**Kick-off: lifting test and training machine with a force-measuring table**

Rehabilitation research groups study how children lift everyday loads. They need a floor-standing motorised machine that carries a table. The child slides, lifts or holds a crate on it while the machine follows or helps. We will build 20 a year.

**Work**
- Table top from 650 to 1250 mm above the floor, level within 1°. Its centre stays at least 400 mm in front of the machine's body.
- Also serves places up to 50° to either side, with the table at 850 mm or higher. The table turns by hand and locks.
- Payload 10 kg, crate included, at 0.25 m/s.
- Helps with at least 120 N of lift beyond the empty crate, and presses down with at most 100 N when the crate is empty.
- Holds the full load still for minutes.
- Records three forces and three moments at the table, and the crate's tilt.

**Given**
- The group's stacking crate, 300 × 320 × 235 mm, stands loose and slides 75 mm toward the user and back.
- 230 V, 350 W, earthed IEC 60320 C14 inlet.

**Safety**
- No floor fixings. With the payload on, it must stand 80 N pressed down anywhere on the table or, separately, a 60 N level pull at the crate's rim, at any height.
- Nothing may close on a child's finger (ISO 13854, 25 mm).
- A stop or a power cut leaves the table where it is. An attendant must then be able to free someone without mains.
- An emergency stop within an attendant's reach.

**Room**
- Indoors, wiped clean daily.
- Stands in 1.25 m width and 1.7 m depth, in use.
- Under 130 kg. One person moves it on a flat floor with at most 160 N of lift.

We have what any small builder of laboratory machines has: an assembly shop, electronics and upholstery suppliers, foundries, moulders, woodworkers, machinists, sheet-metal and welding shops, printing bureaus and the usual component catalogues.

# The design

### Tipping comes before strength

The loads are small, but they hang far out. With the arm level, the table's centre is about 0.67 m ahead of the front feet, which leave the user's floor free. The cases that count are 10 kg plus 80 N at the table's outermost corner, 60 N pulled level at the crate's rim with the arm raised, and the drive's own push.

### An arm, not a mast

A vertical mast with a carriage keeps its reach constant. But it needs at least 600 mm of guided stroke, and it stands as high as the table goes, in front of the child's face. An arm keeps the body low.

A 550 mm arm must swing ±33° for 600 mm of travel, and then leaves only about 375 mm to the body. I take 700 mm and ±35°. Travel is 2 × 700 × sin 35° = 803 mm, and the table top runs from 573 to 1376 mm. At the top, its centre is still 486 mm ahead of the foremost part of the body.

### Keeping the table level

A motor at the wrist adds mass at the worst place. A second link does the job without power: a 16 mm square aluminium rod inside the arm, with its pins 32 mm below the arm's pins at both ends. An eccentric anchor pin trims the level by 0.8/32, or 1.4° each way.

The corner load and the payload, slid toward the user, turn the post with about 35 N m. At the ends of the swing the links are only 26 mm apart, so the rod carries about 1.4 kN in compression. It buckles at π² × 69,000 × 5,461/700² = 7.6 kN.

The arm is 80 × 50 × 3 mm 6063 tube. Some 150 N m at its root gives 150,000/16,200 = 9 MPa. The room for rod and spring sets its size, not strength.

### The drive goes into the base

Motor and brake are 136 mm long together, before any reducer, and the shoulder's fork is 66 mm wide. So the drive hangs under the turret and swivels with it. A belt turns a 16 × 4 ball screw, which moves a push rod up the hollow spindle to a 40 mm crank. The stroke is 46 mm.

- **Needed:** arm, table and crate weigh 48 N m about the shoulder (an estimate from the parts' masses). The rest of the payload adds 8.9 × 9.81 × 0.70 = 61 N m, which makes 109. An 1100 N gas spring on a 32 mm lever takes 35, so 74 N m remain.
- **Given:** 0.64 N m at 11 A, limited to 9 A, through 4:1 and the screw at 0.85 efficiency, is 112 N m.
- **Speed:** 30°/s asks about 1260 rpm of a 3000 rpm motor.
- **Holding:** a 6 N m spring-applied brake sits on the screw itself, so neither a broken belt nor a slipping hub can drop the braked arm. It is worth 6 × 2π/0.004 × 0.04 = 377 N m.

Lift at the table is (112 + 35 − 48)/0.70 = 141 N. Downward the drive gives 3 A, or 37 N m, which presses with 71 N at level and about 78 N at the top. A friction hub set to 2.1 N m caps the arm's torque at 119 N m even if the current limit fails.

### Turret

The screw's thrust tube is 34 mm thick and shares the spindle with a cable duct. That asks for a 48 mm bore, and so for 60 mm taper roller bearings, set back to back. The arm swivels ±60° by hand. An index pin drops into one of nine hardened bushes at 88 mm radius; at 1200 N it holds 105 N m, or 138 N sideways at the table. Beyond 22° of swivel, switches stop the arm 18° below level, to leave room for a hand over the housing.

### Counterweights instead of outriggers

Feet ahead of the housing would stand where the child's feet or wheelchair go, so the front feet stop at its front edge. With them 130 mm further back, the machine would tip at about 79 N on the table's corner and 65 N at the crate's rim, short of the 80 N asked and too close to the 60. Two steel blocks do the rest, and fill the back of the housing. Each is 85 × 300 × 150 mm overall and weighs about 29 kg. Together they give 58.5 × 9.81 × 0.455 = 261 N m about the front feet. The whole machine has 303 N m in hand with its empty crate. Without them 42 would be left, and the payload alone, at 8.9 × 9.81 × 0.67 = 58 N m, would tip it.

Moving it needs wheels that don't bear in use. Two 75 mm wheels on levers hang 1 mm clear at the ends of the rear beam, and lift the frame by 26 mm when jacked down. The machine is then lifted by its post and wheeled like a barrow.

### Table, post and measurement

A six-axis cell (1 kN, 60 N m) stands between post and table, and takes every load that the table bears. A wireless inertial sensor in the crate reads tilt. The table turns ±90°, and a dog point locks it every 45°. It measures 380 × 400 mm, so a crate slid 75 mm keeps its centre 115 mm inside the edge.

### Ways of making 20 a year

- **Frame:** S235 tube, sawn and welded to laser-cut plates. The main threads sit in thick plates and bars.
- **Joints:** 6061 and, for fork, arm root and knuckle, 7075, milled with bores in one set-up where they must line up. Round parts are turned.
- **Hood:** 2 mm 5052, laser-cut and rolled. A 100 mm shoulder radius suits rolling.
- **Side covers:** ABS V0, formed over a male tool, with 3° of draft. They close the mains housing, so they must not feed a fire.
- **Shoulder ball, visor and small boxes:** printed PA12, whose undercuts need no tool.
- **Arm's nose:** milled aluminium under a pressed EPDM boot, which gives way to a finger.

Motor, drive, screw, rail, bearings, brake, encoders, load cell and safety relay are bought.

### Stop, release and cables

The stop cuts the brake's current, and the spring closes the brake. To free someone, an attendant holds a lever on the arm and a button on the housing together. A 1 kJ reserve feeds the 20 W coil for at most 50 s; I count on 40. The motor's shorted windings slow the arm.

When the reserve is spent, a ratchet winds the arm against its closed brake. Its 8 mm socket goes in through the floor hatch, where a rubber plug closes the hole, and fits a hexagon on the screw's lower end. The ratchet comes with the machine and hangs in a clip on the stop's pole; the model leaves both out. The stop is pressed first, so that the motor stays off when the mains returns.

Mains enters at the rear between the counterweights. The arm's leads plug into a block in the fork, and one cable goes on down the spindle. The drive's cables hang in loops that take up the swivel. The load cell's lead has its own loop under the table.

### Assembly and service

The frame is welded and coated. Turret and drive are built on the bench and lowered in as one unit, followed by hood, counterweights and electrics. The arm goes on with its gas spring slack; a key then turns the spring's eccentric pin past centre. The table is levelled before the shoulder ball is closed. Belt and brake come out through a hatch in the floor.

### Check against the brief

- **Height:** met, 573 to 1376 mm.
- **Distance to the body:** met, 486 mm at the worst height.
- **Level within 1°:** the links are parallel throughout; play and flex to be tested.
- **Sideways places:** met in steps of 15°, 60° each way, down to 761 mm.
- **Table turns and locks:** met, every 45°.
- **Payload and speed:** met, 74 of 112 N m, and 0.29 m/s at the slowest end.
- **Lift and press:** the lift is met by calculation, about 140 N. The press, about 78 N, stays under 100 N only while the drive's current limit works; if that fails, the hub allows about 200 N, so the limit is missed. A force sensor in the push rod must close the brake before the press reaches 100 N, because the load cell doesn't feel what the post or the arm presses on. Its place in the spindle and its lead have to be worked out, and how fast it acts has to be tested.
- **Holding:** met by the brake, 377 N m against the 74 that the full load leaves.
- **Recording:** met. The cell gives all six values, and 80 N at a corner with the payload slid 75 mm puts about 28 of its 60 N m on it; the crate's sensor gives the tilt.
- **Crate and its slide:** met, 90 mm each way for the 75 asked.
- **Supply:** the inlet is an earthed C14; about 24 V × 12 A = 290 W of load; draw at the wall to be tested.
- **80 N on the table:** met by calculation and without floor fixings, about 237 N m/0.92 m = 258 N at a corner, with the table turned 45° and the crate slid toward the user.
- **60 N at the rim:** met by calculation, at the top and with the crate slid toward the user: about 259 N m/1.61 m = 161 N straight ahead, and 210 N m/1.61 m = 130 N with the arm swivelled 60° aside. Both loads to be tested.
- **Fingers:** missed at the shoulder and, by 1 mm, at the wrist. The angle between arm and neck closes at the bottom of the swing, and a warning won't do: a soft gaiter must span it, out to where 25 mm stays open. Whether it folds small enough at the bottom, and keeps a finger out, has to be tested. At the wrist, the arm's tube and the nose's plug end 25 mm short of the pin, which leaves 26 mm to the post there; 5 mm longer, the tube would come within 24 mm. The tops of the nose's cheeks still do, so they must be milled 3 mm lower, which leaves about 27 mm.
- **Power cut:** the table stays. Release works for about 40 s, to be tested. It takes both hands and a loaded arm sinks, so a second person must lift to raise it. After that time the ratchet winds the arm up or down, which meets the brief by calculation. With the screw's losses, and the shorted motor dragging until the hub slips, that takes about 6 + 6 × 74/(377 × 0.85) + 2.1 = 9.5 N m, or 63 N on a 150 mm handle. The nearest leg is 158 mm from the screw; the room for a hand under the housing has to be tried.
- **Emergency stop:** met, on a pole beside the housing, 843 mm high.
- **Room:** met with the arm straight ahead, 1.09 m wide and about 1.51 m deep with its cord. Swivelled 50°, the table reaches 0.84 m to one side, and the machine takes about 1.38 m. Whether the 1.25 m counts that has to be asked of the buyer; if it does, the rear beam must become 0.28 m shorter, with the sideways stability worked out again.
- **Mass:** met by calculation, the parts add up to about 112 kg; to be weighed.
- **Moving:** met by calculation, about 138 N.
- **Wiping:** not shown. The outside is mostly painted metal, plastic and rubber, but the plywood table needs a lacquer that seals its faces and edges, and all of it has to be tried with the group's cleaner.

Two more points wait for the buyer's answer. The table is no support for a person: with an empty crate, its front edge, 0.86 m ahead of the front feet, bears 303/0.86 = 352 N before the heels lift, and with the payload on only (303 − 58)/0.86 = 285 N. An adult can lean harder than that, and the controller can only warn. If people will lean on it, the counterweights must grow before release. And at 1.09 m the machine doesn't pass a 900 mm door on its wheels; if it has to, the rear beam must become shorter, and the sideways stability be worked out again.

### It can still press too hard and pinch

The model that follows has neither the force sensor nor the gaiter yet, and its nose still has the high cheeks. All three hold up its release, because each change guards whoever stands at the table.

design.py (build123d, millimetres) builds the pieces and their assembly, and ends with product, the parts list, where each made piece names the folder of its shop programs. Its other words: bodies: what moves as one, the first standing still; joins: how the copies of a body hold; joints: a tree, each at 0 in the pose drawn; loose: taken away before the rest moves; stops: copies that meet at the end of a range; loops: pins that close a linkage; couples: gears, screws, belts and cables; cables: drawn only; order: each copy with the way it comes from, and how far; show: about six seconds of the product at work; carries: the load of its use; yearly: how many are made in a year; spec: the ratings, loads, sizes and flows of such a product; drives: what moves each axis; tools: tool points with their payload; unit: two parts of one bought reducer or screw. Part 1 of 5:

FILE: design.py
"""Lifting test and training arm: a swivelling, motor-driven parallelogram arm with a force-sensing table."""

import math
from collections import namedtuple
from functools import cache

from build123d import *


# ---------------------------------------------------------------- axes and links
SHOULDER_X, SHOULDER_Z = -20, 705
DROOP, SWING = 30, 35  # the arm stands 30 degrees down, and swings 35 each way from level
SWIVEL, TABLE_SWIVEL = 60, 90  # each way
ARM_LENGTH, WRIST_RISE = 700, 20  # the wrist pin, along and above the arm's line
LINK_DROP, LINK_Y = 32, 5  # the levelling rod's pins lie under the arm's pins
CRANK, PUSH_LENGTH = 40, 296.5
OVERTRAVEL = 5  # degrees past its range at which the arm still clears its covers; the bumpers meet it at 3, and give 1 more at peak force
POST_X = -46  # from the wrist pin

# ---------------------------------------------------------------- housing
CASE_FRONT, CASE_REAR, CASE_BOTTOM, CASE_TOP, CASE_HALF = -120, 405, 150, 500, 250
CASE_L, CASE_H, CASE_X = CASE_REAR - CASE_FRONT, CASE_TOP - CASE_BOTTOM, (CASE_FRONT + CASE_REAR) / 2
CASE_R, CASE_FOOT_R = 100, 20
HOOD_T, HOOD_HALF, HOOD_FLANGE, TURRET_HOLE = 2, 224.5, 18, 90
COVER_DEPTH, COVER_T, COVER_EDGE, COVER_DRAFT, COVER_RIM, COVER_SINK = 25, 2.6, 14, 3, 24, 2
LUG_Y, LUG_Z, LUG_W = 210, 370, 24
ANTENNA_AT, ANTENNA_SIZE, BUMP_H, BUMP_SCREW = (224, 34), (74, 54), 16, 24
PULL_D, PULL_WAIST, PULL_SOCKET, PULL_Z = 70, (60, 4), 12, CASE_TOP + 1  # the round cap beside the turret is the knob of the swivel's lock
CABLE_EXIT = (0, 70)  # beside the turret
SOCKET_Y, SOCKET_Z, SOCKET_SIZE, SOCKET_X, CLIP_Z = -198, 216, (22, 44, 68), -8, 322
INLET_Z, PANEL_Z, LINK_SOCKET_Y, RESET_Y, HOOD_EARTH_AT = 250, 305, 20, -20, (30, 195)  # on the rear face, between the counterweights
ENABLE_AT = (-140, 370)  # the brake release's enable button, on the front face
INLET_CUT, INLET_SCREW = (47.5, 27.5), 20  # IEC 60320 C14 inlet with switch and fuse
GROMMET_HOLE, SMALL_GROMMET_HOLE, PRINT_WALL = 14, 10, 2.5

# ---------------------------------------------------------------- frame
PAN_T, PAN_HALF, PAN_GROMMET, PAN_EARTH = 2, 223, (345, 208), (220, 200)
HATCH_WINDOW, HATCH, HATCH_PITCH = (130, 150), (150, 186), (110, 168)  # brake and belt come out through the hatch
PAN_Z = CASE_BOTTOM - PAN_T
TUBE, TUBE_WALL, TUBE_R, RAIL_Y = 40, 2, 4, 150
COLUMN_X, COLUMN_L, CAP_T = (-40, 90, 295), 240, 8
RAIL_L = COLUMN_X[2] - COLUMN_X[0] + TUBE
COLUMN_Z = PAN_Z + TUBE
PLATE_Z, PLATE_T, PLATE_BORE, PLATE_WINDOW = COLUMN_Z + COLUMN_L + CAP_T, 12, 111, 70
BEARER, BEARER_X, BEARER_Y = (60, 132, 10), (-52, 288), 166  # the front ones lie along the rails, and reach out to the front legs
BEARER_Z = PAN_Z - BEARER[2]
BEAM_Z, BEAM_H = 25, 30
FRONT_BEAM_X, FRONT_BEAM_W, FRONT_BEAM_L = -98, 40, 450  # its feet end flush with the housing's front
REAR_BEAM_X, REAR_BEAM_W, REAR_BEAM_L = 245, 60, 900
LEG = 30
FRONT_LEG_L, REAR_LEG_L = BEARER_Z - BEAM_Z - BEAM_H / 2, BEARER_Z - BEAM_Z + BEAM_H / 2
PLUG_L, PLUG_SCREW, TOE_L, WHEEL_BOX_L = 24, 12, 38, 30
# In use the wheels hang 1 clear of the floor. Jacked down, they lift feet and heels by 26, and the machine is wheeled like a barrow by its post, under the load cell, with 138 N
ROLLER_D, ROLLER_W, ROLLER_HUB, AXLE_D = 75, 25, 29.5, 12
JACK_PIVOT, JACK_ARM, JACK_SWING, JACK_T, JACK_PLAY = 14, 52, 30, 10, 0.1  # the pivot lies behind the beam's middle, and the wheel trails it
JACK_HANDLE, JACK_HUB, JACK_BOSS = (130, 18, 30), 40, 28  # the handle's length, width and rise
LATCH_R, LATCH_BACK, JACK_STOP_R, JACK_STOP = 30, 0.6, 14, (10, 20)  # an index plunger holds each jack up or down, with 810 N of its 1200, and a dowel ends the swing
LATCH_D, LATCH_PITCH, LATCH_PIN, LATCH_TRAVEL, LATCH_THREAD, LATCH_AF, LATCH_HEX, LATCH_KNOB, LATCH_KNOBH = 16, 1.5, 10, 8, 26, 19, 8, 31, 29
AXLE_L, PIVOT_L, AXLE_THREAD, AXLE_HEAD = 30, 20, (10, 16), (18, 8)  # ISO 7379 shoulder screws
HEEL_Y, HEEL_BAR, HEEL, HEEL_WELD = 272, (20, 116), (44, 34, 120), 4  # the black heels behind the rear beam
HEEL_FOOT_X, HEEL_PAD = 380, (30, 8, 10, 30)  # the heels' feet are screwed down until all four feet bear
# With the arm level the machine is held down by 303 N m about its front feet and 224 N m about its heels: it bears 450 N down on the table, a lift of 190 N, and 20 degrees of slope with its payload.
# The loose crate gives first: with 10 kg it slides at 40 N or topples at 60 N, and the machine stands to 130 N at the rim's height. The table is no support for a person:
# 350 N on its front edge, or 280 N beside the payload, lift the heels, and the controller warns before that.
BALLAST_W, BALLAST_H, BALLAST_GAP, BALLAST_PLAY, BALLAST_BOLT_Z = 150, 300, 94, 3, (220, 380)  # the counterweights of the overhung arm follow the hood's back
RESERVE_AT = (265, 0)
POLE_AT, POLE_D, POLE_WALL, POLE_L, POLE_HEAD_T, POLE_FOOT_T = (324, 292), 22, 3, 611, 4, 10
POLE_BOLTS = [(-15, 205), (15, 205)]  # in a bearer
TRAY_Z, TRAY_H, TRAY_T, TRAY_FOLD, TRAY_SCREW_Z = 198, 232, 2, 16, (230, 410)
SUPPLY_AT, SERVO_AT, CONTROLLER_AT, RELAY_AT = (82, 362), (52, 254), (178, 254), (252, 262)  # x and z on the tray
RESISTOR_AT, EARTH_AT = (246, 352), (250, 404)
CONTROLLER, CONTROLLER_PITCH, BOARD_T, STANDOFF_L = (100, 80), (92, 72), 1.6, 10
CONTROLLER_SOCKETS = {"supply": (-39, 28), "relay contact": (-38, -10), "brake": (32, 30), "lower switch": (20, 30), "upper switch": (10, 30), "swivel encoder": (0, 30), "receiver": (-10, 30),
                      "link": (-20, 30), "servo": (43, -14), "sensors": (28, -30), "middle switch": (0, -30), "zone switch": (-8, -30), "release": (-16, -30), "enable": (-24, -30),
                      "reserve": (-32, -30)}  # on the board

# ---------------------------------------------------------------- turret
TAPER_BORE, TAPER_OD, TAPER_T, TAPER_CUP = 60, 95, 23, 17.5  # ISO 355 bearing 32012
LOWER_CONE_Z, UPPER_CONE_Z = 386, 486
SEAT_Z, SEAT_D, SEAT_FLANGE, SEAT_FLANGE_T, SEAT_PCD, ACCESS_D = 390, 110, 152, 12, 125, 11.5  # ACCESS_D lets the drive's screws and their driver through
SEAT_L = UPPER_CONE_Z - SEAT_Z
SPINDLE_Z, SPINDLE_TOP, SPINDLE_D, SPINDLE_BORE, SPINDLE_PILOT, SEAL_Z = 346, 604, 74, 48, 70, 588
SPINDLE_L = SPINDLE_TOP - SPINDLE_Z
SPACER_D, SPACER_L = 68, UPPER_CONE_Z - LOWER_CONE_Z - 2 * TAPER_T  # the spacer is faced to suit its bearings, for 0.02 of preload
COLLAR_D, COLLAR_H, COLLAR_FLANGE, COLLAR_PCD = 86, 22, 4, 102.5
SLEEVE_D, SLEEVE_WALL, SLEEVE_Z, SLEEVE_L = 80, 2.5, 496, 103
SLEEVE_LEAD_L, SLEEVE_LEAD_ANGLE, SLEEVE_LEAD_R = 4, 15, 3  # ISO 3601-2 lead-in for the greased O-ring, at both ends, so that the sleeve fits either way up
PEG_R, PEG_ANGLE, PEG_D, PEG_L, BUFFER_D, BUFFER_L = 85, -65, 16, 40, 24, 18
STOP_ANGLE = SWIVEL + 2 * math.degrees(math.asin((PEG_D + BUFFER_D) / 4 / PEG_R))
RING_D, RING_H, READER_R, READER_PITCH = 102, 12, 68.5, 28
INDEX_R, INDEX_ANGLE, INDEX_STEP, INDEX_BUSH = 88, 41, 15, (10, 15, 12)  # DIN 179 bushes; the plunger bears 1200 N here, which is 105 N m
PLUNGER_D, PLUNGER_L, PLUNGER_TRAVEL, PLUNGER_GAP, PLUNGER_HEX, PLUNGER_STUD = 16, 26, 8, 0.5, (19, 8), (6, 12, 22)
HOLDER, HOLDER_WELL, HOLDER_SCREW, PULL_ROD_D = (38, 66, 60), 30, 24, 10
ZONE_R, ZONE_ANGLE, ZONE, ZONE_SWITCH_L = 108, -30, 22, 80  # swivelled further than ZONE, the arm is driven no lower than 18 degrees: 100 over the housing, for a hand (ISO 13854)
DUCT_WALL, DUCT_WAY, DUCT_ANGLE = 1.2, (4.5, 7), 22
CABLE_SLEEVE, CABLE_HOLE = (9, 11, 19), 11.2  # the sleeve's bore, outside and length; the hole leaves a gap for the glue

# ---------------------------------------------------------------- shoulder drive, from the foot's underside
DRIVE_Z, FOOT, FOOT_LIP = 226, (110, 142, 20), 26
CHEEK, CHEEK_Y, CHEEK_SCREW, CHEEK_DOWEL, CHEEK_RIB = (80, 10, 112), 63, 25, 12, (5, 2)
HEAD_Z, HEAD_T, HEAD_R, HEAD_SECTOR = DRIVE_Z + FOOT[2] + CHEEK[2], 16, 44, (100, -75)
THRUST_BEARING = (12, 32, 15.9)  # double-row angular contact bearing 3201
THRUST_SHIM, THRUST_NIP = (22, 32, 0.5), 0.04  # the DIN 988 shim is picked to suit the bearing, so that the motor plate clamps the outer ring
SCREW_D, SCREW_LEAD, SCREW_TOP, SCREW_END = 16, 4, 136, -58
WIND_HEX = (8, 10)  # under the screw's end: without mains, a ratchet winds the arm here against its brake, through the hatch
NUT_D, NUT_L, NUT_FLANGE, NUT_FLANGE_T, NUT_FLAT, NUT_PCD = 28, 50, 48, 10, 40, 38  # DIN 69051 flanged ball nut
CARRIER_T, CARRIER_BACK, CARRIER_LEG = 14, 42, 7
THRUST_D, THRUST_FLANGE, THRUST_FLANGE_T, THRUST_TARGET, THRUST_EYE = 34, 56, 11.5, 7, 102  # the flange stops on the spindle's bumper; the switches see its flat
THRUST_X = 4  # the eye is set off, so that the leaning push rod points at the middle of the guide block
GUIDE_W, GUIDE_L, GUIDE_Z, GUIDE_PITCH, BLOCK_PITCH = 15, 100, 75, 40, (25, 20)  # miniature profile rail, size 15
SWITCH_AT, SWITCH_SLOT = {"lower switch": (8, 33.5), "upper switch": (8, 110.5), "middle switch": (-8, 100)}, (13, 8.2)  # each is set in its slot to trip on the finished machine
BUMPER, BUMPER_WASHER, SPINDLE_BUMPER = (28, 50, 5), (28, 50, 2), (SPINDLE_BORE, TAPER_BORE, 3)
MOTOR_X, MOTOR_W, MOTOR_L, MOTOR_PILOT, MOTOR_PCD, MOTOR_SHAFT = 103.4, 60, 100, 50, 70, 14
MOTOR_PLATE_T, BRAKE_PLATE_T, BRAKE_SPACER, BRAKE_POSTS, COVER_SCREW = 5, 6, 25, (45, 56), 22
BRAKE_Z = -MOTOR_PLATE_T - BRAKE_SPACER - BRAKE_PLATE_T
BRAKE_HUB = 18  # the brake's hub lies between the slip hub and a circlip
BRAKE_D, BRAKE_L, BRAKE_PCD, BRAKE_RECESS, BRAKE_DOWEL = 87, 36.3, 72, 2, (64, 12)  # the recess centres the brake, and two dowels its plate
BELT_PITCH, BELT_TEETH, BELT_W, BIG_TEETH, SMALL_TEETH, PULLEY_Z, PULLEY_W = 5, 90, 9, 72, 18, -29, 14  # HTD 5M
EYE_W, EYE_NUT, ROD_START, PUSH_FLATS = 14, 26, 31, 14  # ISO 12240-4 rod ends, M10
CLEVIS_W, CLEVIS_SLOT, PIN_D, PIN_TIGHT = 28, 14.2, 10, 0.02  # the pins are ground to the rod ends' bore, and pressed into the ears

# ---------------------------------------------------------------- shoulder
BALL_R, NECK_R, NECK_Z, NECK_TAPER_Z, NECK_TOP_R, BALL_SLOT = 60, 42, 600, 632, 39, 38
NECK_LUG_X, NECK_LUG_Z, NECK_BLEND = 42.5, 617, 8
FORK_D, FORK_BASE, FORK_RIM, FORK_STEP, FORK_GAP, FORK_W, FORK_R = 75, 14, 2.5, 60, 38, 66, 29
FORK_BORE, FORK_PCD, FORK_SCREW_ANGLE, FORK_CABLE = 48, 59, 16, (0, 67)
SHAFT_D, SHOULDER_BEARING, BEARING_CAP_PCD = 20, (20, 42, 12), 49  # bearing 6004
SHAFT_SOCKET = (8, 8)  # an ISO 2936 hexagon key holds the shaft while its locknut is turned
HUB_R, CRANK_R, ROOT_W, ROOT_TOP, ROOT_BOTTOM, ROOT_END = 16, 11, 36, 22, -4.5, 140
BOSS_D, BOSS_W = 26, FORK_GAP - 0.4  # the root's bosses bear on the inner rings
ECCENTRIC, ANCHOR_JOURNALS, ANCHOR_SLOT = 0.8, (12, 8), (2, 2.5)  # turning the anchor pin levels the table by 1.4 degrees each way
GUARD_R, GUARD_W, GUARD_HUB_R, GUARD_TAIL, GUARD_PLAY = 32, FORK_GAP - 0.6, 8.5, (100, 35), 0.15
SLOT_TOP, SLOT_BOTTOM, VISOR_END, VISOR_W = 106, -61, 63, BALL_SLOT + 6
SLOT_WALL, VISOR_WAY_R, VISOR_WAY_W = (160, 240), 49, VISOR_W + 1.4  # between these angles the slot has side walls, with a way for the visor's edges

# ---------------------------------------------------------------- arm, along its line from the shoulder
ARM_H, ARM_W, ARM_WALL, ARM_LINE, ARM_START, ARM_SEAM = 80, 50, 3, -3, 72, 675  # the tube's end stays 26 clear of the post at the bottom of the swing
ARM_TOP, ARM_BOTTOM, ARM_FIT = ARM_LINE + ARM_H / 2, ARM_LINE - ARM_H / 2, 0.1  # plugs and blocks are milled to suit the batch of tube
NOSE_PLUG, NOSE_GAP, NOSE_WAY, NOSE_FOOT = 55, 36.2, (46, 7.5), 12  # the plug's length, the way through it, and where the cheeks' front edges end
NOSE_TIP, BOOT_T, BOOT_LIP = 29, 2, -48  # the square end is a soft rubber boot, which gives way to a finger: the cheeks inside it stay 25 clear of the notch's back and the post's underside (ISO 13854)
NOSE_W, WRIST_PIN_L = ARM_W - 2 * BOOT_T, 45
NOSE_ROUND = 25  # the upper corner, which swings inside the post's notch
NOSE_GROOVE, NOSE_DOT = (10, 26, 1.5, 0.5), (3, 1, 6)  # the slanting seam on each side: from the pin, angle, width, depth; and the dimple at its tip
LINK_BAR, LINK_LENGTH = 16, math.hypot(ARM_LENGTH, WRIST_RISE)
LEVER_AT, LEVER_L, LEVER_ANGLE, LEVER_SWING = (-165, -24), 80, 49, 30  # held over while the other hand presses the enable button, the lever on the arm opens the brake
RELEASE_D, RELEASE_L, RELEASE_COLLAR, RELEASE_SHAFT = 16, 18, (22, 3), (6, 15)
# The gas spring's pins are 298 to 338 apart from bumper to bumper, in the middle of its 293 to 343. Its pin in the arm is an eccentric, which gives 9 of slack for fitting
GAS_HUB, GAS_Y, GAS_BLOCK, GAS_BLOCK_BACK, GAS_PIN, GAS_EYE_T = (-319.5, 18), -10.5, (60, 30), 13, 8, 9.6
GAS_THROW, GAS_REST, GAS_JOURNAL, GAS_SOCKET = 4.5, 12, 18, (6, 8)  # the eccentric rests on a stop, 12 degrees over the arm's line and 20 past dead centre
GAS_AT = Vector(GAS_HUB) + polar(GAS_THROW, GAS_REST)
GAS_CLEVIS = (34, GAS_EYE_T + 0.4)
ROOT_SCREWS = [(x, z) for x in (-86, -126) for z in (10, 24)]
GAS_SCREWS = [(GAS_HUB[0] - x, GAS_HUB[1]) for x in (19, 37)]
NOSE_SCREWS = [(x, ARM_LINE + z) for x in (37, 69) for z in (-30, 30)]  # from the wrist pin, in the plug's top and bottom webs
COLLAR_SCREW = (-65, 8)

# ---------------------------------------------------------------- wrist and table, from the wrist pin
WRIST_BUSH, KNUCKLE_R, KNUCKLE_W, KNUCKLE_BACK, KNUCKLE_TOP, KNUCKLE_SCREW_Z = (12, 14, 12, 20), 17, 34, -50, 38, (12, 29)  # ISO 3547 flanged bushes
POST_D, POST_Z, POST_TOP, POST_BORE_Z, POST_FLAT, POST_NOTCH = 65, -10, 128, 55, 31, 52
JOURNAL_D, JOURNAL_Z, DRAG_Z, CLAMP_Z, CLAMP_STUD, STOP_R = 25, 56, 106, 72, 45, 26
UPPER_BUSH, LOWER_BUSH = (JOURNAL_D, 28, 16.5, 35), (JOURNAL_D, 28, 12)
DOG, DOG_STEP, DOG_TURNS = (5.5, 3), 45, 3  # the table lever's dog point enters one of five holes in the journal
TIE_D, TIE_L, TIE_THREAD, TIE_HEAD, TIE_WASHER, TIE_PLAY = 10, 10, (8, 13), (16, 7), (10.5, 20, 2), 0.2  # an ISO 7379 shoulder screw ties the table down
CUP_Z, CUP_TOP, CUP_BORE, CELL_Z, CELL_D, CELL_L, CELL_PCD, CELL_LEAD_Z = 128.5, 226.5, 58, 147, 54, 80, 45, 212
CELL_GLAND, CUP_SLOT = (9, 8), 12
TABLE_PLATE, TABLE_PLATE_T, TABLE_PITCH = 130, 8, 100
TABLE, TABLE_R, TABLE_EDGE = (380, 400, 18), 55, 2
TABLE_Z = CELL_Z + CELL_L + TABLE_PLATE_T
CRATE, CRATE_FLOOR, CRATE_SLIDE, CRATE_RIBS, CRATE_GRIP = (300, 320, 235), 4, 90, (22, 34), (140, 14, 33)  # the ribs are measured from each corner
INERTIAL, INERTIAL_SPOTS = (36, 52, 15), [(0, -18), (0, 18)]  # the inertial sensor is screwed to the crate's floor
AMP_BOX, AMP_BOX_WALL, AMP_BLOCK, AMP_Z, AMP_BOARD = (55, 32, 96), 2, (10, 27.6, 60), 31, (24, 60)
AMP_SPOTS, AMP_SLOT = [(18, 0), (-26, -6)], 5  # the board's screws, up and across, stand clear of both plugs; the box slides over the load cell's lead by a slot
SENSOR_WAY, SENSOR_HOLE = (9, -3.5), 8  # the cable's hole through the post passes its plug

# ---------------------------------------------------------------- holes
UP, DOWN, FRONT, REAR, NEAR, FAR = (0, 0, 1), (0, 0, -1), (-1, 0, 0), (1, 0, 0), (0, -1, 0), (0, 1, 0)
LOW, HIGH = (Align.CENTER, Align.CENTER, Align.MIN), (Align.CENTER, Align.CENTER, Align.MAX)
PITCH = {3: 0.5, 4: 0.7, 5: 0.8, 6: 1, 8: 1.25, 10: 1.5, 12: 1.5, 16: 1.5}
TAP_DRILL = {3: 2.5, 4: 3.3, 5: 4.2, 6: 5, 8: 6.8, 10: 8.5, 12: 10.5, 16: 14.5}
CLEAR = {3: 3.4, 4: 4.5, 5: 5.5, 6: 6.6, 8: 9, 10: 11}
POINT = math.tan(math.radians(31))  # a 118 degree drill point, as depth for radius
LEAD_IN, TIGHT = 0.4, 0.025  # TIGHT: by how much a seat is smaller than the bearing that is pressed into it

# A hole goes in at its mouth, against "out". kind: drill, tap, ream or bore; head: a counterbore; sink: a countersink's diameter.
Bore = namedtuple("Bore", "at out d depth kind blind head sink", defaults=("drill", False, None, 0))


def pilot(hole):
    """Diameter and depth of the drill that opens a hole."""
    if hole.kind == "tap":
        return TAP_DRILL[hole.d], hole.depth + 3 * PITCH[hole.d] * hole.blind
    if hole.kind == "ream":
        return round(hole.d, 1) - (0.2 if hole.d < 13 else 0.25), hole.depth + hole.blind
    return hole.d, hole.depth


def stand(at, out):
    """A place whose z axis points along out."""
    return Plane(at, x_dir=(0, 1, 0) if abs(out[2]) < 0.5 and abs(out[1]) < 1e-6 else (0, 0, 1) if abs(out[2]) < 0.5 else (1, 0, 0), z_dir=out).location


def cutters(holes):
    """The room that each hole takes."""
    rooms = []
    for hole in holes:
        r, (drill, deep) = hole.d / 2, pilot(hole)
        sink = hole.sink / 2 or (r + LEAD_IN if hole.kind in ("ream", "bore") else 0)
        mouth = [(hole.head[0] / 2, 0), (hole.head[0] / 2, -hole.head[1]), (r, -hole.head[1])] if hole.head else [(sink, 0), (r, r - sink)] if sink else [(r, 0)]
        end = [(0, -hole.depth)]
        if hole.blind and hole.kind != "bore":
            end = [(drill / 2, -hole.depth), (drill / 2, -deep)] * (deep > hole.depth) + [(0, -deep - POINT * drill / 2)]
        section = Face(Wire.make_polygon([(x, 0, z) for x, z in [(0, 0), *mouth, (r, -hole.depth), *end]]))
        rooms.append(Solid.revolve(section, 360, Axis.Z).moved(stand(hole.at, hole.out)))
    return rooms


def seats(frame, holes, lift=0):
    """Where the heads of screws bear in these holes."""
    return [frame * stand(h.at, h.out) * Pos(0, 0, lift - (h.head[1] if h.head else 0)) for h in holes]


def circle(pcd, count, start=0):
    return [polar(pcd / 2, start + 360 * k / count) for k in range(count)]


def grid(x, y):
    return [(i * x / 2, j * y / 2) for i in (-1, 1) for j in (-1, 1)]


def sector(r, start, end):
    with BuildSketch() as wedge:
        with BuildLine():
            rim = CenterArc((0, 0), r, start, end - start)
            Polyline(rim @ 1, (0, 0), rim @ 0)
        make_face()
    return wedge.sketch


def outline(profile):
    """Radius and height round a turned section that is given as (diameter, z) or (diameter, z, chamfer)."""
    corners, points = [Vector(p[0] / 2, p[1]) for p in profile], []
    for k, (p, corner) in enumerate(zip(profile, corners)):
        beside = (corners[k - 1], corners[(k + 1) % len(corners)])
        points += [corner + (q - corner).normalized() * p[2] for q in beside] if len(p) > 2 else [corner]
    return [(round(p.X, 4), round(p.Y, 4)) for p in points]


def half_section(profile):
    return Face(Wire.make_polygon([(r, 0, z) for r, z in outline(profile)]))


def ring(bore, od, width, edge=0.3):
    return [(bore, 0, edge), (od, 0, edge), (od, width, edge), (bore, width, edge)]


# ================================================================ frame
FRONT_BEAM_HOLES = [Bore((0, BEAM_H / 2, z), FAR, CLEAR[6], TUBE_WALL) for z in (PLUG_SCREW, FRONT_BEAM_L - PLUG_SCREW)]
REAR_BEAM_HOLES = [Bore((0, BEAM_H / 2, z), FAR, CLEAR[6], TUBE_WALL) for z in (PLUG_SCREW, REAR_BEAM_L - PLUG_SCREW)]
HEEL_HOLES = [Bore((-REAR_BEAM_W / 2, 0, REAR_BEAM_L / 2 + y), FRONT, HEEL_BAR[0], REAR_BEAM_W) for y in (-HEEL_Y, HEEL_Y)]  # the bars are welded in both walls
HEEL_FOOT = HEEL_FOOT_X - REAR_BEAM_X - REAR_BEAM_W / 2  # from the beam's back
HEEL_BAR_HOLES = [Bore((0, -HEEL_BAR[0] / 2, REAR_BEAM_W + HEEL_FOOT), NEAR, HEEL_PAD[2], HEEL_BAR[0], "tap")]
COLUMN_BOLT_HOLES = [Bore((TUBE / 2, 0, z - COLUMN_Z), REAR, CLEAR[10], TUBE_WALL) for z in BALLAST_BOLT_Z]
COLUMN_KEY_HOLES = [Bore((-TUBE / 2, 0, hole.at[2]), FRONT, 18, TUBE_WALL) for hole in COLUMN_BOLT_HOLES]  # the bolts' heads pass through these
COLUMN_HOLES = COLUMN_BOLT_HOLES + COLUMN_KEY_HOLES + [Bore((0, TUBE / 2, z - COLUMN_Z), FAR, 3.8, TUBE_WALL) for z in TRAY_SCREW_Z]
LEG_HOLES = [Bore((LEG / 2, 0, LEG / 2), REAR, 4, TUBE_WALL)]  # vent
CAP_HOLES = [Bore((0, 0, CAP_T), UP, 8, CAP_T, "tap")]
BEARER_HOLES = [Bore((x, y - BEARER_Y, BEARER[2]), UP, 8, BEARER[2], "tap") for x, y in POLE_BOLTS]
BALLAST_X, BALLAST_INSET = COLUMN_X[2] + TUBE / 2, RAIL_Y - BALLAST_GAP / 2
BALLAST_HOLES = [Bore((0, z - CASE_BOTTOM, w), FRONT, 10, 22, "tap", True) for z in BALLAST_BOLT_Z for w in (BALLAST_INSET, BALLAST_W - BALLAST_INSET)] + [  # it fits on either side
    Bore(((CASE_REAR - BALLAST_X) / 2, BALLAST_H / 2, w), out, 10, 22, "tap", True) for w, out in ((0, DOWN), (BALLAST_W, UP))]  # for a lifting eye
HOOD_SCREW_AT = [(x, y) for x in (CASE_FRONT + CASE_FOOT_R + HOOD_FLANGE / 2, CASE_REAR - CASE_FOOT_R - HOOD_FLANGE / 2) for y in (-190, 0, 190)]
PAN_SCREW_HOLES = [Bore((x, y, 0), DOWN, CLEAR[5], PAN_T) for x, y in HOOD_SCREW_AT]
PAN_LUG_HOLES = [Bore((CASE_X, y, 0), DOWN, CLEAR[5], PAN_T) for y in (-LUG_Y, LUG_Y)]
HATCH_NUT_HOLES = [Bore((x, y, PAN_T), UP, 6.4, PAN_T) for x, y in grid(*HATCH_PITCH)]
HATCH_HOLES = [Bore((x, y, 0), DOWN, CLEAR[5], PAN_T) for x, y in grid(*HATCH_PITCH)]
HATCH_PORT = Bore((0, 0, 0), DOWN, GROMMET_HOLE, PAN_T)  # for the ratchet's socket
PAN_EARTH_HOLE = Bore((*PAN_EARTH, PAN_T), UP, 4, PAN_T)
RESERVE_SPOTS = [(0, -55), (0, 55)]
PAN_NUT_HOLES = [Bore((RESERVE_AT[0] + x, RESERVE_AT[1] + y, 0), DOWN, 5.4, PAN_T) for x, y in RESERVE_SPOTS]
PAN_HOLES = PAN_SCREW_HOLES + PAN_LUG_HOLES + HATCH_NUT_HOLES + PAN_NUT_HOLES + [PAN_EARTH_HOLE] + [Bore((BEARER_X[1] + x, y, 0), DOWN, 10, PAN_T) for x, y in POLE_BOLTS] + [Bore((*PAN_GROMMET, 0), DOWN, GROMMET_HOLE, PAN_T)]
TOP_BOLT_HOLES = [Bore((x, y, PLATE_T), UP, CLEAR[8], PLATE_T) for x in COLUMN_X[:2] for y in (-RAIL_Y, RAIL_Y)]
STOP_AT = [polar(PEG_R, PEG_ANGLE + a) for a in (-STOP_ANGLE, STOP_ANGLE)]
READER_AT = [(x, READER_R) for x in (-READER_PITCH / 2, READER_PITCH / 2)]
JUNCTION_AT, JUNCTION_SPOTS = (94, 104), [(0, -25), (0, 25)]
JUNCTION_TAPS = [Bore((JUNCTION_AT[0] + x, JUNCTION_AT[1] + y, PLATE_T), UP, 4, PLATE_T, "tap") for x, y in JUNCTION_SPOTS]
TOP_PEG_HOLES = [Bore((x, y, PLATE_T), UP, CLEAR[8], PLATE_T) for x, y in STOP_AT]
SEAT_BOLT_AT, CHEEK_SCREW_AT = circle(SEAT_PCD, 6, 30), grid(2 * CHEEK_SCREW, 2 * CHEEK_Y)
INDEX_AT, ZONE_AT = polar(INDEX_R, INDEX_ANGLE), polar(ZONE_R, ZONE_ANGLE)
TOP_HOLDER_HOLES = [Bore(tuple(Vector(INDEX_R, y, PLATE_T).rotate(Axis.Z, INDEX_ANGLE)), UP, CLEAR[8], PLATE_T) for y in (-HOLDER_SCREW, HOLDER_SCREW)]
TOP_WAYS = [Bore((x, y, PLATE_T), UP, d, PLATE_T) for d, spots in ((ACCESS_D, CHEEK_SCREW_AT), (PULL_ROD_D + 2, [INDEX_AT]), (SWITCH_SLOT[1], [ZONE_AT])) for x, y in spots]
TOP_HOLES = TOP_BOLT_HOLES + TOP_PEG_HOLES + TOP_HOLDER_HOLES + TOP_WAYS + JUNCTION_TAPS + [Bore((x, y, PLATE_T), UP, d, PLATE_T, "tap") for d, spots in ((8, SEAT_BOLT_AT), (3, READER_AT)) for x, y in spots]
PLUG_HOLE = Bore((0, PLUG_SCREW, TUBE_WALL + 0.2 - BEAM_H / 2), DOWN, 6, 13, "tap", True)
TOE_HOLES = [PLUG_HOLE, Bore((0, 1 - TOE_L / 2, -BEAM_H / 2), DOWN, 8, 18, "tap", True)]
PIVOT_SUNK = PIVOT_L - JACK_T - 2 * JACK_PLAY  # the pivot's shoulder stands in the box
JACK_STOP_HOLE = Bore((JACK_PIVOT - JACK_STOP_R, -WHEEL_BOX_L, 0), NEAR, JACK_STOP[0] - 0.02, JACK_STOP[1] / 2 + 1, "ream", True)
WHEEL_BOX_HOLES = [PLUG_HOLE._replace(depth=BEAM_H - 2 * TUBE_WALL - 0.4, blind=False), JACK_STOP_HOLE,  # turned over, it fits the other side
                   Bore((JACK_PIVOT, -WHEEL_BOX_L, 0), NEAR, AXLE_THREAD[0], PIVOT_SUNK + AXLE_THREAD[1] + 2.5, "tap", True, head=(AXLE_D, PIVOT_SUNK))] + [
    Bore((JACK_PIVOT + x, -WHEEL_BOX_L, z), NEAR, LATCH_PIN + 0.03, LATCH_TRAVEL + 1, "ream", True) for x, z in (polar(LATCH_R, 180 + k * JACK_SWING / 2) for k in (-1, 1))]
JACK_HOLES = [Bore((x, 0, JACK_T), UP, d, JACK_T, kind) for x, d, kind in ((0, AXLE_D + 0.03, "ream"), (JACK_ARM, AXLE_THREAD[0], "tap"), (-LATCH_R, LATCH_D, "tap"))]
POLE_FOOT_HOLES = [Bore((BEARER_X[1] + x - POLE_AT[0], y - POLE_AT[1], 0), DOWN, CLEAR[8], POLE_FOOT_T) for x, y in POLE_BOLTS]
POLE_HEAD_HOLES = [Bore((0, y, 0), DOWN, CLEAR[4], POLE_HEAD_T) for y in (-20, 20)]


@cache
def box_tube(w, h, wall, r, length, holes=()):
    with BuildPart() as tube:
        with BuildSketch():
            RectangleRounded(w, h, r)
            if r > wall:
                RectangleRounded(w - 2 * wall, h - 2 * wall, r - wall, mode=Mode.SUBTRACT)
            else:
                Rectangle(w - 2 * wall, h - 2 * wall, mode=Mode.SUBTRACT)
        extrude(amount=length)
        if holes:
            add(cutters(holes), mode=Mode.SUBTRACT)
    return tube.part


@cache
def round_tube(d, bore, length):
    with BuildPart() as tube:
        with BuildSketch():
            Circle(d / 2)
            if bore:
                Circle(bore / 2, mode=Mode.SUBTRACT)
        extrude(amount=length)
    return tube.part


def turned(profile, holes=()):
    with BuildPart() as piece:
        revolve(half_section(profile), Axis.Z)
        if holes:
            add(cutters(holes), mode=Mode.SUBTRACT)
    return piece.part


def make_rail():
    return box_tube(TUBE, TUBE, TUBE_WALL, TUBE_R, RAIL_L)


def make_column():
    return box_tube(TUBE, TUBE, TUBE_WALL, TUBE_R, COLUMN_L, tuple(COLUMN_HOLES))


def make_front_beam():
    return box_tube(FRONT_BEAM_W, BEAM_H, TUBE_WALL, TUBE_R, FRONT_BEAM_L, tuple(FRONT_BEAM_HOLES))


def make_rear_beam():
    return box_tube(REAR_BEAM_W, BEAM_H, TUBE_WALL, TUBE_R, REAR_BEAM_L, (*REAR_BEAM_HOLES, *HEEL_HOLES))


def make_front_leg():
    return box_tube(LEG, LEG, TUBE_WALL, TUBE_R, FRONT_LEG_L, tuple(LEG_HOLES))


def make_rear_leg():
    return box_tube(LEG, LEG, TUBE_WALL, TUBE_R, REAR_LEG_L)


@cache
def make_heel_bar():
    with BuildPart() as bar:
        Cylinder(HEEL_BAR[0] / 2, REAR_BEAM_W + HEEL_BAR[1], align=LOW)
        add(cutters(HEEL_BAR_HOLES), mode=Mode.SUBTRACT)
    return bar.part


@cache
def make_heel_cover():
    """A shell that is open below, with two ribs round the bar; its y points up."""
    wide, high, long = HEEL
    foot, rib = HEEL_FOOT - HEEL_WELD, 6
    with BuildPart() as cover:
        with BuildSketch():
            RectangleRounded(wide, high, 7)
        extrude(amount=long)
        fillet(cover.edges().group_by(Axis.Z)[-1], 4)
        for start, end in ((rib, foot - HEEL_PAD[0] / 2 - 2 * rib), (foot - HEEL_PAD[0] / 2 - rib, long - PRINT_WALL)):
            with BuildSketch(Plane.XY.offset(start)):
                RectangleRounded(wide - 2 * PRINT_WALL, high - 2 * PRINT_WALL, 7 - PRINT_WALL)
                Rectangle(HEEL_PAD[0] + 2, high, align=(Align.CENTER, Align.MAX))
            extrude(amount=end - start, mode=Mode.SUBTRACT)
        Cylinder(HEEL_BAR[0] / 2 + 0.2, foot, align=LOW, mode=Mode.SUBTRACT)
        add(cutters([Bore((0, high / 2, foot), FAR, CLEAR[HEEL_PAD[2]], high / 2)]), mode=Mode.SUBTRACT)  # a hexagon key reaches the foot's stud here
    return cover.part


def make_stop_pole():
    return round_tube(POLE_D, POLE_D - 2 * POLE_WALL, POLE_L)


def make_floor_pan():
    with BuildPart() as pan:
        with BuildSketch():
            with Locations((CASE_X, 0)):
                RectangleRounded(CASE_L - 2 * CASE_FOOT_R, 2 * PAN_HALF, 6)
            with Locations((170, 0)), GridLocations(14, 110, 9, 2):  # air comes in here
                SlotOverall(80, 4, rotation=90, mode=Mode.SUBTRACT)
            with Locations(((COLUMN_X[0] + COLUMN_X[2]) / 2, 0)), GridLocations(0, 2 * RAIL_Y, 1, 2):  # the rails reach through to the bearers
                RectangleRounded(RAIL_L + 2, TUBE - 0.8, 1, mode=Mode.SUBTRACT)
            RectangleRounded(*HATCH_WINDOW, 8, mode=Mode.SUBTRACT)
        extrude(amount=PAN_T)
        add(cutters(PAN_HOLES), mode=Mode.SUBTRACT)
    return pan.part


def make_hatch():
    with BuildPart() as hatch:
        with BuildSketch():
            RectangleRounded(*HATCH, 10)
        extrude(amount=PAN_T)
        add(cutters([*HATCH_HOLES, HATCH_PORT]), mode=Mode.SUBTRACT)
    return hatch.part


@cache
def make_bearer():
    with BuildPart() as bearer:
        with BuildSketch():
            RectangleRounded(*BEARER[:2], 10)
        extrude(amount=BEARER[2])
        add(cutters(BEARER_HOLES), mode=Mode.SUBTRACT)
    return bearer.part


@cache
def make_column_cap():
    with BuildPart() as cap:
        with BuildSketch():
            RectangleRounded(TUBE - TUBE_WALL, TUBE - TUBE_WALL, TUBE_R)
        extrude(amount=CAP_T)
        add(cutters(CAP_HOLES), mode=Mode.SUBTRACT)
    return cap.part


def make_top_plate():
    middle = (COLUMN_X[0] + COLUMN_X[1]) / 2
    with BuildPart() as plate:
        with BuildSketch():
            with Locations((middle - 6, 0)):
                RectangleRounded(COLUMN_X[1] - COLUMN_X[0] + TUBE + 12, 2 * RAIL_Y + TUBE, 12)
            Circle(PLATE_BORE / 2, mode=Mode.SUBTRACT)
            with Locations((middle, -RAIL_Y + 18), (middle, RAIL_Y - 18)):  # cable windows
                SlotOverall(PLATE_WINDOW + 16, PLATE_WINDOW - 20, mode=Mode.SUBTRACT)
        extrude(amount=PLATE_T)
        add(cutters(TOP_HOLES), mode=Mode.SUBTRACT)
    return plate.part


@cache
def make_ballast():
    """Seen from the side, with its face to the column on x = 0 and its sole on y = 0."""
    flange, step = CASE_REAR - CASE_FOOT_R - HOOD_FLANGE - BALLAST_X, 9
    with BuildPart() as block:
        with BuildSketch() as side:
            with Locations((CASE_X - BALLAST_X, 0)):
                add(case_outline(HOOD_T + BALLAST_PLAY))
            with Locations((0, step)):  # it steps over the hood's flange and screws
                Rectangle(CASE_L, BALLAST_H - step, align=Align.MIN, mode=Mode.INTERSECT)
            Rectangle(flange - BALLAST_PLAY, step, align=Align.MIN)
            fillet([v for v in side.vertices() if v.X < flange or v.Y > BALLAST_H - 1], 4)
        extrude(amount=BALLAST_W)
        add(cutters(BALLAST_HOLES), mode=Mode.SUBTRACT)
    return block.part


def beam_end(width, length, holes):
    """A block that plugs into a floor beam and carries its foot or its wheel's jack."""
    with BuildPart() as end:
        with BuildSketch(Plane.XZ):
            RectangleRounded(width, BEAM_H, TUBE_R)
        extrude(amount=length)
        with BuildSketch(Plane.XY.offset(-BEAM_H / 2)):
            RectangleRounded(width + 0.02, 2 * length, 9)
        extrude(amount=BEAM_H, mode=Mode.INTERSECT)
        with BuildSketch(Plane.XZ):
            RectangleRounded(width - 2 * TUBE_WALL - 0.4, BEAM_H - 2 * TUBE_WALL - 0.4, 3)
        extrude(amount=-PLUG_L)
        add(cutters(holes), mode=Mode.SUBTRACT)
    return end.part


@cache
def make_toe():
    return beam_end(FRONT_BEAM_W, TOE_L, TOE_HOLES)


@cache
def make_wheel_box():
    return beam_end(REAR_BEAM_W, WHEEL_BOX_L, WHEEL_BOX_HOLES)


@cache
def make_jack_lever():
    """About its pivot, with the wheel along x and the handle the other way."""
    long, wide, rise = JACK_HANDLE
    with BuildPart() as lever:
        with BuildSketch():
            Circle(JACK_HUB / 2)
            for reach, way in ((JACK_ARM, 1), (LATCH_R, -1)):
                lean = math.degrees(math.acos((JACK_HUB - JACK_BOSS) / 2 / reach))
                (ax, ay), (bx, by) = polar(JACK_HUB / 2, lean), polar(JACK_BOSS / 2, lean)
                Polygon(*[(way * x, way * y) for x, y in ((ax, ay), (ax, -ay), (reach + bx, -by), (reach + bx, by))], align=None)
                with Locations((way * reach, 0)):
                    Circle(JACK_BOSS / 2)
            with Locations(Pos(-LATCH_R, 0) * Rot(0, 0, 180 - rise) * Pos(long / 2, 0)):
                SlotCenterToCenter(long, wide)
            SlotArc(CenterArc((0, 0), JACK_STOP_R, 180 - JACK_SWING / 2, JACK_SWING), JACK_STOP[0] + 0.4, mode=Mode.SUBTRACT)
        extrude(amount=JACK_T)
        add(cutters(JACK_HOLES), mode=Mode.SUBTRACT)
    return lever.part


def make_pole_foot():
    with BuildPart() as foot:
        with BuildSketch():
            Polygon((22, 22), (-22, 22), (-66, -62), (-66, -104), (-6, -104), (22, -14), align=None)
            fillet(vertices(), 12)
            Circle(5, mode=Mode.SUBTRACT)  # drain
        extrude(amount=POLE_FOOT_T)
        add(cutters(POLE_FOOT_HOLES), mode=Mode.SUBTRACT)
    return foot.part


def make_pole_head():
    with BuildPart() as head:
        with BuildSketch():
            RectangleRounded(44, 58, 14)
        extrude(amount=POLE_HEAD_T)
        add(cutters(POLE_HEAD_HOLES), mode=Mode.SUBTRACT)
    return head.part


# ================================================================ housing, from its underside
SOCKET_SCREW_Z, CLIP_SCREW_Z = (-26, 10), (-9, 9)
BUMP_SCREW_HOLES = [Bore((ANTENNA_AT[0] + x, ANTENNA_AT[1], CASE_H - HOOD_T), DOWN, CLEAR[3], HOOD_T) for x in (-BUMP_SCREW, BUMP_SCREW)]
TOP_GROMMET_AT = [CABLE_EXIT, (ANTENNA_AT[0], ANTENNA_AT[1] + 11)]
FRONT_SCREW_HOLES = [Bore((CASE_FRONT + HOOD_T, y, z - CASE_BOTTOM), REAR, CLEAR[3], HOOD_T)
                     for y, z in [(SOCKET_Y + 13 * k, SOCKET_Z + z) for k, z in zip((-1, 1), SOCKET_SCREW_Z)] + [(SOCKET_Y + 8, CLIP_Z + z) for z in CLIP_SCREW_Z]]
SIDE_LUG_HOLES = [Bore((x, y, LUG_Z - CASE_BOTTOM), out, CLEAR[5], HOOD_T) for y in (-LUG_Y, LUG_Y) for x, out in ((CASE_FRONT, FRONT), (CASE_REAR, REAR))]
INLET_HOLES = [Bore((CASE_REAR, 0, INLET_Z - CASE_BOTTOM + z), REAR, 2.3, HOOD_T) for z in (-INLET_SCREW, INLET_SCREW)]
PANEL_HOLES = [Bore((CASE_REAR, y, PANEL_Z - CASE_BOTTOM), REAR, d, HOOD_T) for y, d in ((LINK_SOCKET_Y, 10.2), (RESET_Y, 12.2))]
SOCKET_WAY = Bore((CASE_FRONT, SOCKET_Y, SOCKET_Z - 8 - CASE_BOTTOM), FRONT, GROMMET_HOLE, HOOD_T)
HOOD_NUT_HOLES = [Bore((x, y, HOOD_T), UP, 6.4, HOOD_T) for x, y in HOOD_SCREW_AT]
HOOD_GROMMET_HOLES = [Bore((x, y, CASE_H), UP, GROMMET_HOLE, HOOD_T) for x, y in TOP_GROMMET_AT] + [SOCKET_WAY]
HOOD_EARTH_HOLE = Bore((CASE_REAR - HOOD_T, HOOD_EARTH_AT[0], HOOD_EARTH_AT[1] - CASE_BOTTOM), FRONT, 4, HOOD_T)
PULL_HOLE = Bore((*INDEX_AT, CASE_H), UP, PULL_ROD_D + 2, HOOD_T)
ENABLE_HOLE = Bore((CASE_FRONT, ENABLE_AT[0], ENABLE_AT[1] - CASE_BOTTOM), FRONT, PANEL_HOLES[1].d, HOOD_T)
HOOD_HOLES = [HOOD_EARTH_HOLE, PULL_HOLE, ENABLE_HOLE] + BUMP_SCREW_HOLES + FRONT_SCREW_HOLES + SIDE_LUG_HOLES + INLET_HOLES + PANEL_HOLES + HOOD_NUT_HOLES + HOOD_GROMMET_HOLES
VENT_Z, VENT = range(330, 394, 8), (70, 4)  # air goes out here


def case_outline(inset):
    """The housing seen from the side, about the middle of its underside."""
    with BuildSketch() as side:
        with Locations((0, CASE_H / 2)):
            Rectangle(CASE_L - 2 * inset, CASE_H - 2 * inset)
        fillet(side.vertices().group_by(Axis.Y)[-1], CASE_R - inset)
        fillet(side.vertices().group_by(Axis.Y)[0], CASE_FOOT_R - inset)
    return side.sketch

def make_hood():
    side = Plane((CASE_X, 0, 0), x_dir=REAR, z_dir=NEAR)
    with BuildPart() as hood:
        extrude(side * (case_outline(0) - case_outline(HOOD_T)), amount=HOOD_HALF, both=True)
        with Locations((CASE_X, 0, 0)):
            Box(CASE_L - 2 * (CASE_FOOT_R + HOOD_FLANGE), 2 * CASE_HALF, 4 * HOOD_T, mode=Mode.SUBTRACT)
        with Locations((0, 0, CASE_H)):
            Cylinder(TURRET_HOLE / 2, 20, mode=Mode.SUBTRACT)
        with BuildSketch(Plane.YZ.offset(CASE_REAR)):
            with Locations((0, INLET_Z - CASE_BOTTOM)):
                RectangleRounded(*INLET_CUT, 1)
            with Locations(*[(0, z - CASE_BOTTOM) for z in VENT_Z]):
                SlotOverall(*VENT)
        extrude(amount=-HOOD_T, mode=Mode.SUBTRACT)
        add(cutters(HOOD_HOLES), mode=Mode.SUBTRACT)
    return hood.part


def cover_form(inset):
    """The side cover's outside, or with inset its inside: a drafted tray with a round rim and a sunk panel."""
    top, rim = COVER_DEPTH - inset, COVER_RIM - 0.25 * inset
    with BuildPart() as form:
        extrude(case_outline(inset), amount=top, taper=COVER_DRAFT)
        fillet(form.edges().group_by(Axis.Z)[-1], COVER_EDGE - inset)
        for z, edge in ((top - COVER_SINK, rim + 2 * COVER_SINK), (top + 1, rim - 2)):
            with BuildSketch(Plane.XY.offset(z)) as panel:
                with Locations((0, CASE_H / 2 - edge)):
                    Rectangle(CASE_L - 2 * edge, CASE_H)
                fillet(panel.vertices().group_by(Axis.Y)[-1], CASE_R - edge)
        loft(mode=Mode.SUBTRACT)
    return form.part


@cache
def make_side_cover():
    with BuildPart() as cover:
        add(cover_form(0))
        add(cover_form(COVER_T), mode=Mode.SUBTRACT)
    return cover.part


@cache
def make_cover_lug():
    reach = CASE_HALF - COVER_SINK - COVER_T - LUG_Y
    with BuildPart() as lug:
        with BuildSketch(Plane.YZ):
            Polygon((-10, 0), (10, 0), (reach, 30), (reach, 62), (reach - 6, 62), (-10, 20), align=None)
        extrude(amount=LUG_W / 2, both=True)
        Cylinder(3, 12, align=LOW, mode=Mode.SUBTRACT)  # for a heat-set insert
    return lug.part


def make_swivel_knob():
    """A hollow cap, undercut for the fingertips, with a socket for the pull rod."""
    waist, step = PULL_WAIST
    with BuildPart() as knob:
        for inset, mode in ((0, Mode.ADD), (PRINT_WALL, Mode.SUBTRACT)):
            with BuildPart(mode=mode) as form:
                Cylinder(waist / 2 - inset, step + inset, align=LOW)
                with Locations((0, 0, step + inset)):
                    Cylinder(PULL_D / 2 - inset, BUMP_H - step - 2 * inset, align=LOW)
                fillet(form.edges().group_by(Axis.Z)[-1], 6 - inset)
        Cylinder(PULL_ROD_D, BUMP_H - 1, align=LOW)
        add(cutters([Bore((0, 0, 0), DOWN, PULL_ROD_D + 0.2, PULL_SOCKET, "bore", True)]), mode=Mode.SUBTRACT)
    return knob.part


def make_antenna_cap():
    with BuildPart() as cap:
        for inset, mode in ((0, Mode.ADD), (PRINT_WALL, Mode.SUBTRACT)):
            with BuildPart(mode=mode) as form:
                with BuildSketch():
                    RectangleRounded(ANTENNA_SIZE[0] - 2 * inset, ANTENNA_SIZE[1] - 2 * inset, 20 - inset)
                extrude(amount=BUMP_H - inset)
                fillet(form.edges().group_by(Axis.Z)[-1], 6 - inset)
        with GridLocations(2 * BUMP_SCREW, 0, 2, 1):
            Cylinder(4, BUMP_H - 1, align=LOW)
            Cylinder(1.15, 10, align=LOW, mode=Mode.SUBTRACT)
    return cap.part


def make_socket_box():
    deep, wide, high = SOCKET_SIZE
    with BuildPart() as box:
        with Locations((-deep / 2, 0, 0)):
            Box(deep, wide, high)
        fillet(box.edges().group_by(Axis.X)[0] + box.edges().filter_by(Axis.X), 4)
        with Locations((1 - deep / 2, 0, 0)):
            Box(deep - 2, wide - 4, high - 4, mode=Mode.SUBTRACT)
        with Locations(*[stand((0, 13 * k, z), FRONT) for k, z in zip((-1, 1), SOCKET_SCREW_Z)]):
            Cylinder(4, deep - 1, align=LOW)
            Cylinder(1.15, 10, align=LOW, mode=Mode.SUBTRACT)
        with Locations((SOCKET_X, 0, high / 2)):
            Cylinder(5.1, 6, mode=Mode.SUBTRACT)  # for an M8 sensor socket
    return box.part


def make_cable_clip():
    with BuildPart() as clip:
        with Locations((-6, 4, 0)):
            Box(12, 20, 32)
        fillet(clip.edges().group_by(Axis.X)[0] + clip.edges().filter_by(Axis.X), 3)
        with BuildSketch():
            SlotOverall(13, 6.2)
        extrude(amount=16, both=True, mode=Mode.SUBTRACT)
        with Locations(*[stand((0, 8, z), FRONT) for z in CLIP_SCREW_Z]):
            Cylinder(1.15, 9, align=LOW, mode=Mode.SUBTRACT)
    return clip.part


# The tray lies in its own x and y, with the electrics on its upper face.
TRAY = Plane((COLUMN_X[2] + TUBE / 2, RAIL_Y + TUBE / 2, TRAY_Z), x_dir=FRONT, z_dir=FAR).location


def on_tray(at, spots=((0, 0),)):
    return [(COLUMN_X[2] + TUBE / 2 - at[0] + x, at[1] - TRAY_Z + y) for x, y in spots]


SUPPLY_SPOTS, SERVO_SPOTS, RELAY_SPOTS, RESISTOR_SPOTS = grid(150, 50), [(-63, 0), (63, 0)], [(0, -43), (0, 43)], [(-18, -19), (18, 19)]
TRAY_SCREW_HOLES = [Bore((*on_tray((x, z))[0], TRAY_T), UP, CLEAR[5], TRAY_T) for x in COLUMN_X[::2] for z in TRAY_SCREW_Z]
TRAY_SUPPLY_HOLES = [Bore((x, y, 0), DOWN, CLEAR[4], TRAY_T) for x, y in on_tray(SUPPLY_AT, SUPPLY_SPOTS)]
STANDOFF_AT = on_tray(CONTROLLER_AT, grid(*CONTROLLER_PITCH))
TRAY_NUT_HOLES = [Bore((x, y, 0), DOWN, 5.4, TRAY_T) for x, y in on_tray(SERVO_AT, SERVO_SPOTS) + on_tray(RELAY_AT, RELAY_SPOTS) + on_tray(RESISTOR_AT, RESISTOR_SPOTS)]
TRAY_PRESS_HOLES = [Bore((x, y, TRAY_T), UP, d, TRAY_T) for d, spots in ((4.2, STANDOFF_AT), (4, on_tray(EARTH_AT))) for x, y in spots]
TRAY_TIE_HOLES = [Bore((x, TRAY_H, 10), FAR, 4, TRAY_T) for x in range(70, 230, 20)]  # cable ties hold the loom to the top flange
TRAY_HOLES = TRAY_SCREW_HOLES + TRAY_SUPPLY_HOLES + TRAY_PRESS_HOLES + TRAY_NUT_HOLES + TRAY_TIE_HOLES


def make_tray():
    with BuildPart() as tray:
        with BuildSketch(Plane.YZ):
            with Locations((TRAY_H / 2, TRAY_FOLD)):
                RectangleRounded(TRAY_H, 2 * TRAY_FOLD, 2 * TRAY_T)
                RectangleRounded(TRAY_H - 2 * TRAY_T, 2 * (TRAY_FOLD - TRAY_T), TRAY_T, mode=Mode.SUBTRACT)
            Rectangle(TRAY_H, TRAY_FOLD, align=(Align.MIN, Align.MIN), mode=Mode.INTERSECT)
        extrude(amount=RAIL_L)
        add(cutters(TRAY_HOLES), mode=Mode.SUBTRACT)
    return tray.part


def make_controller_board():
    with BuildPart() as board:
        with BuildSketch():
            RectangleRounded(*CONTROLLER, 2)
            with GridLocations(*CONTROLLER_PITCH, 2, 2):
                Circle(1.6, mode=Mode.SUBTRACT)
        extrude(amount=BOARD_T)
    return board.part


# ================================================================ turret
SEAT_FLANGE_Z = PLATE_Z + PLATE_T - SEAT_Z
CUP_SHOULDERS = (LOWER_CONE_Z + TAPER_T - SEAT_Z, SEAT_L - TAPER_T)
CUP_SEAT = TAPER_OD - TIGHT
SEAT_PROFILE = [(CUP_SEAT, 0, 0.8), (SEAT_D, 0, 0.8), (SEAT_D, SEAT_FLANGE_Z), (SEAT_FLANGE, SEAT_FLANGE_Z, 0.5), (SEAT_FLANGE, SEAT_FLANGE_Z + SEAT_FLANGE_T, 0.5),
                (SEAT_D, SEAT_FLANGE_Z + SEAT_FLANGE_T), (SEAT_D, SEAT_L, 0.5), (CUP_SEAT, SEAT_L, 0.5), (CUP_SEAT, CUP_SHOULDERS[1]), (86, CUP_SHOULDERS[1]), (86, CUP_SHOULDERS[0]), (CUP_SEAT, CUP_SHOULDERS[0])]
SEAT_BOLT_HOLES = [Bore((x, y, SEAT_FLANGE_Z + SEAT_FLANGE_T), UP, CLEAR[8], SEAT_FLANGE_T) for x, y in SEAT_BOLT_AT]
SEAT_WAYS = [Bore((x, y, SEAT_FLANGE_Z + SEAT_FLANGE_T), UP, ACCESS_D, SEAT_FLANGE_T) for x, y in CHEEK_SCREW_AT]
SEAT_HOLES = SEAT_BOLT_HOLES + SEAT_WAYS + [Bore((x, y, SEAT_L), UP, 4, 8, "tap", True) for x, y in circle(COLLAR_PCD, 4, 45)]
KEY_Z, SPINDLE_THREAD = HEAD_Z + HEAD_T / 2, 14  # the locknut's thread is M60 x 2
SEAL_GROOVE = (70, SEAL_Z - SPINDLE_Z - 1.8, SEAL_Z - SPINDLE_Z + 1.8)
SPINDLE_PROFILE = [(SPINDLE_BORE, 0, 0.5), (TAPER_BORE, 0, 1.2), (TAPER_BORE, UPPER_CONE_Z - SPINDLE_Z), (SPINDLE_D, UPPER_CONE_Z - SPINDLE_Z, 0.5),
                   (SPINDLE_D, SEAL_GROOVE[1]), SEAL_GROOVE[:2], SEAL_GROOVE[::2], (SPINDLE_D, SEAL_GROOVE[2]),
                   (SPINDLE_D, SPINDLE_L - 3, 0.5), (SPINDLE_PILOT - 0.05, SPINDLE_L - 3), (SPINDLE_PILOT - 0.05, SPINDLE_L, 0.5), (SPINDLE_BORE, SPINDLE_L, 0.5)]
FORK_SCREW_AT = [polar(FORK_PCD / 2, a + k * FORK_SCREW_ANGLE) for a in (0, 180) for k in (-1, 1)]
SPINDLE_HOLES = [Bore((x, y, SPINDLE_L), UP, 6, 13, "tap", True) for x, y in FORK_SCREW_AT] + [Bore((-TAPER_BORE / 2, 0, KEY_Z - SPINDLE_Z), FRONT, CABLE_HOLE, 8)]
SPACER_PROFILE = ring(TAPER_BORE + 0.2, SPACER_D, SPACER_L, 0.5)
COLLAR_PROFILE = [(90, -2.5), (TAPER_OD - 0.1, -2.5, 0.5), (TAPER_OD - 0.1, 0), (SEAT_D, 0), (SEAT_D, COLLAR_FLANGE, 0.5), (COLLAR_D, COLLAR_FLANGE), (COLLAR_D, COLLAR_H, 1.5),
                  (SLEEVE_D + 0.2, COLLAR_H, 0.4), (SLEEVE_D + 0.2, SLEEVE_Z - UPPER_CONE_Z), (SPINDLE_D + 2, SLEEVE_Z - UPPER_CONE_Z), (SPINDLE_D + 2, 1), (90, 1)]
COLLAR_HOLES = [Bore((x, y, COLLAR_FLANGE), UP, CLEAR[4], COLLAR_FLANGE) for x, y in circle(COLLAR_PCD, 4, 45)]
SLEEVE_BORE = SLEEVE_D - 2 * SLEEVE_WALL
SLEEVE_MOUTH = SLEEVE_BORE + 2 * SLEEVE_LEAD_L * math.tan(math.radians(SLEEVE_LEAD_ANGLE))
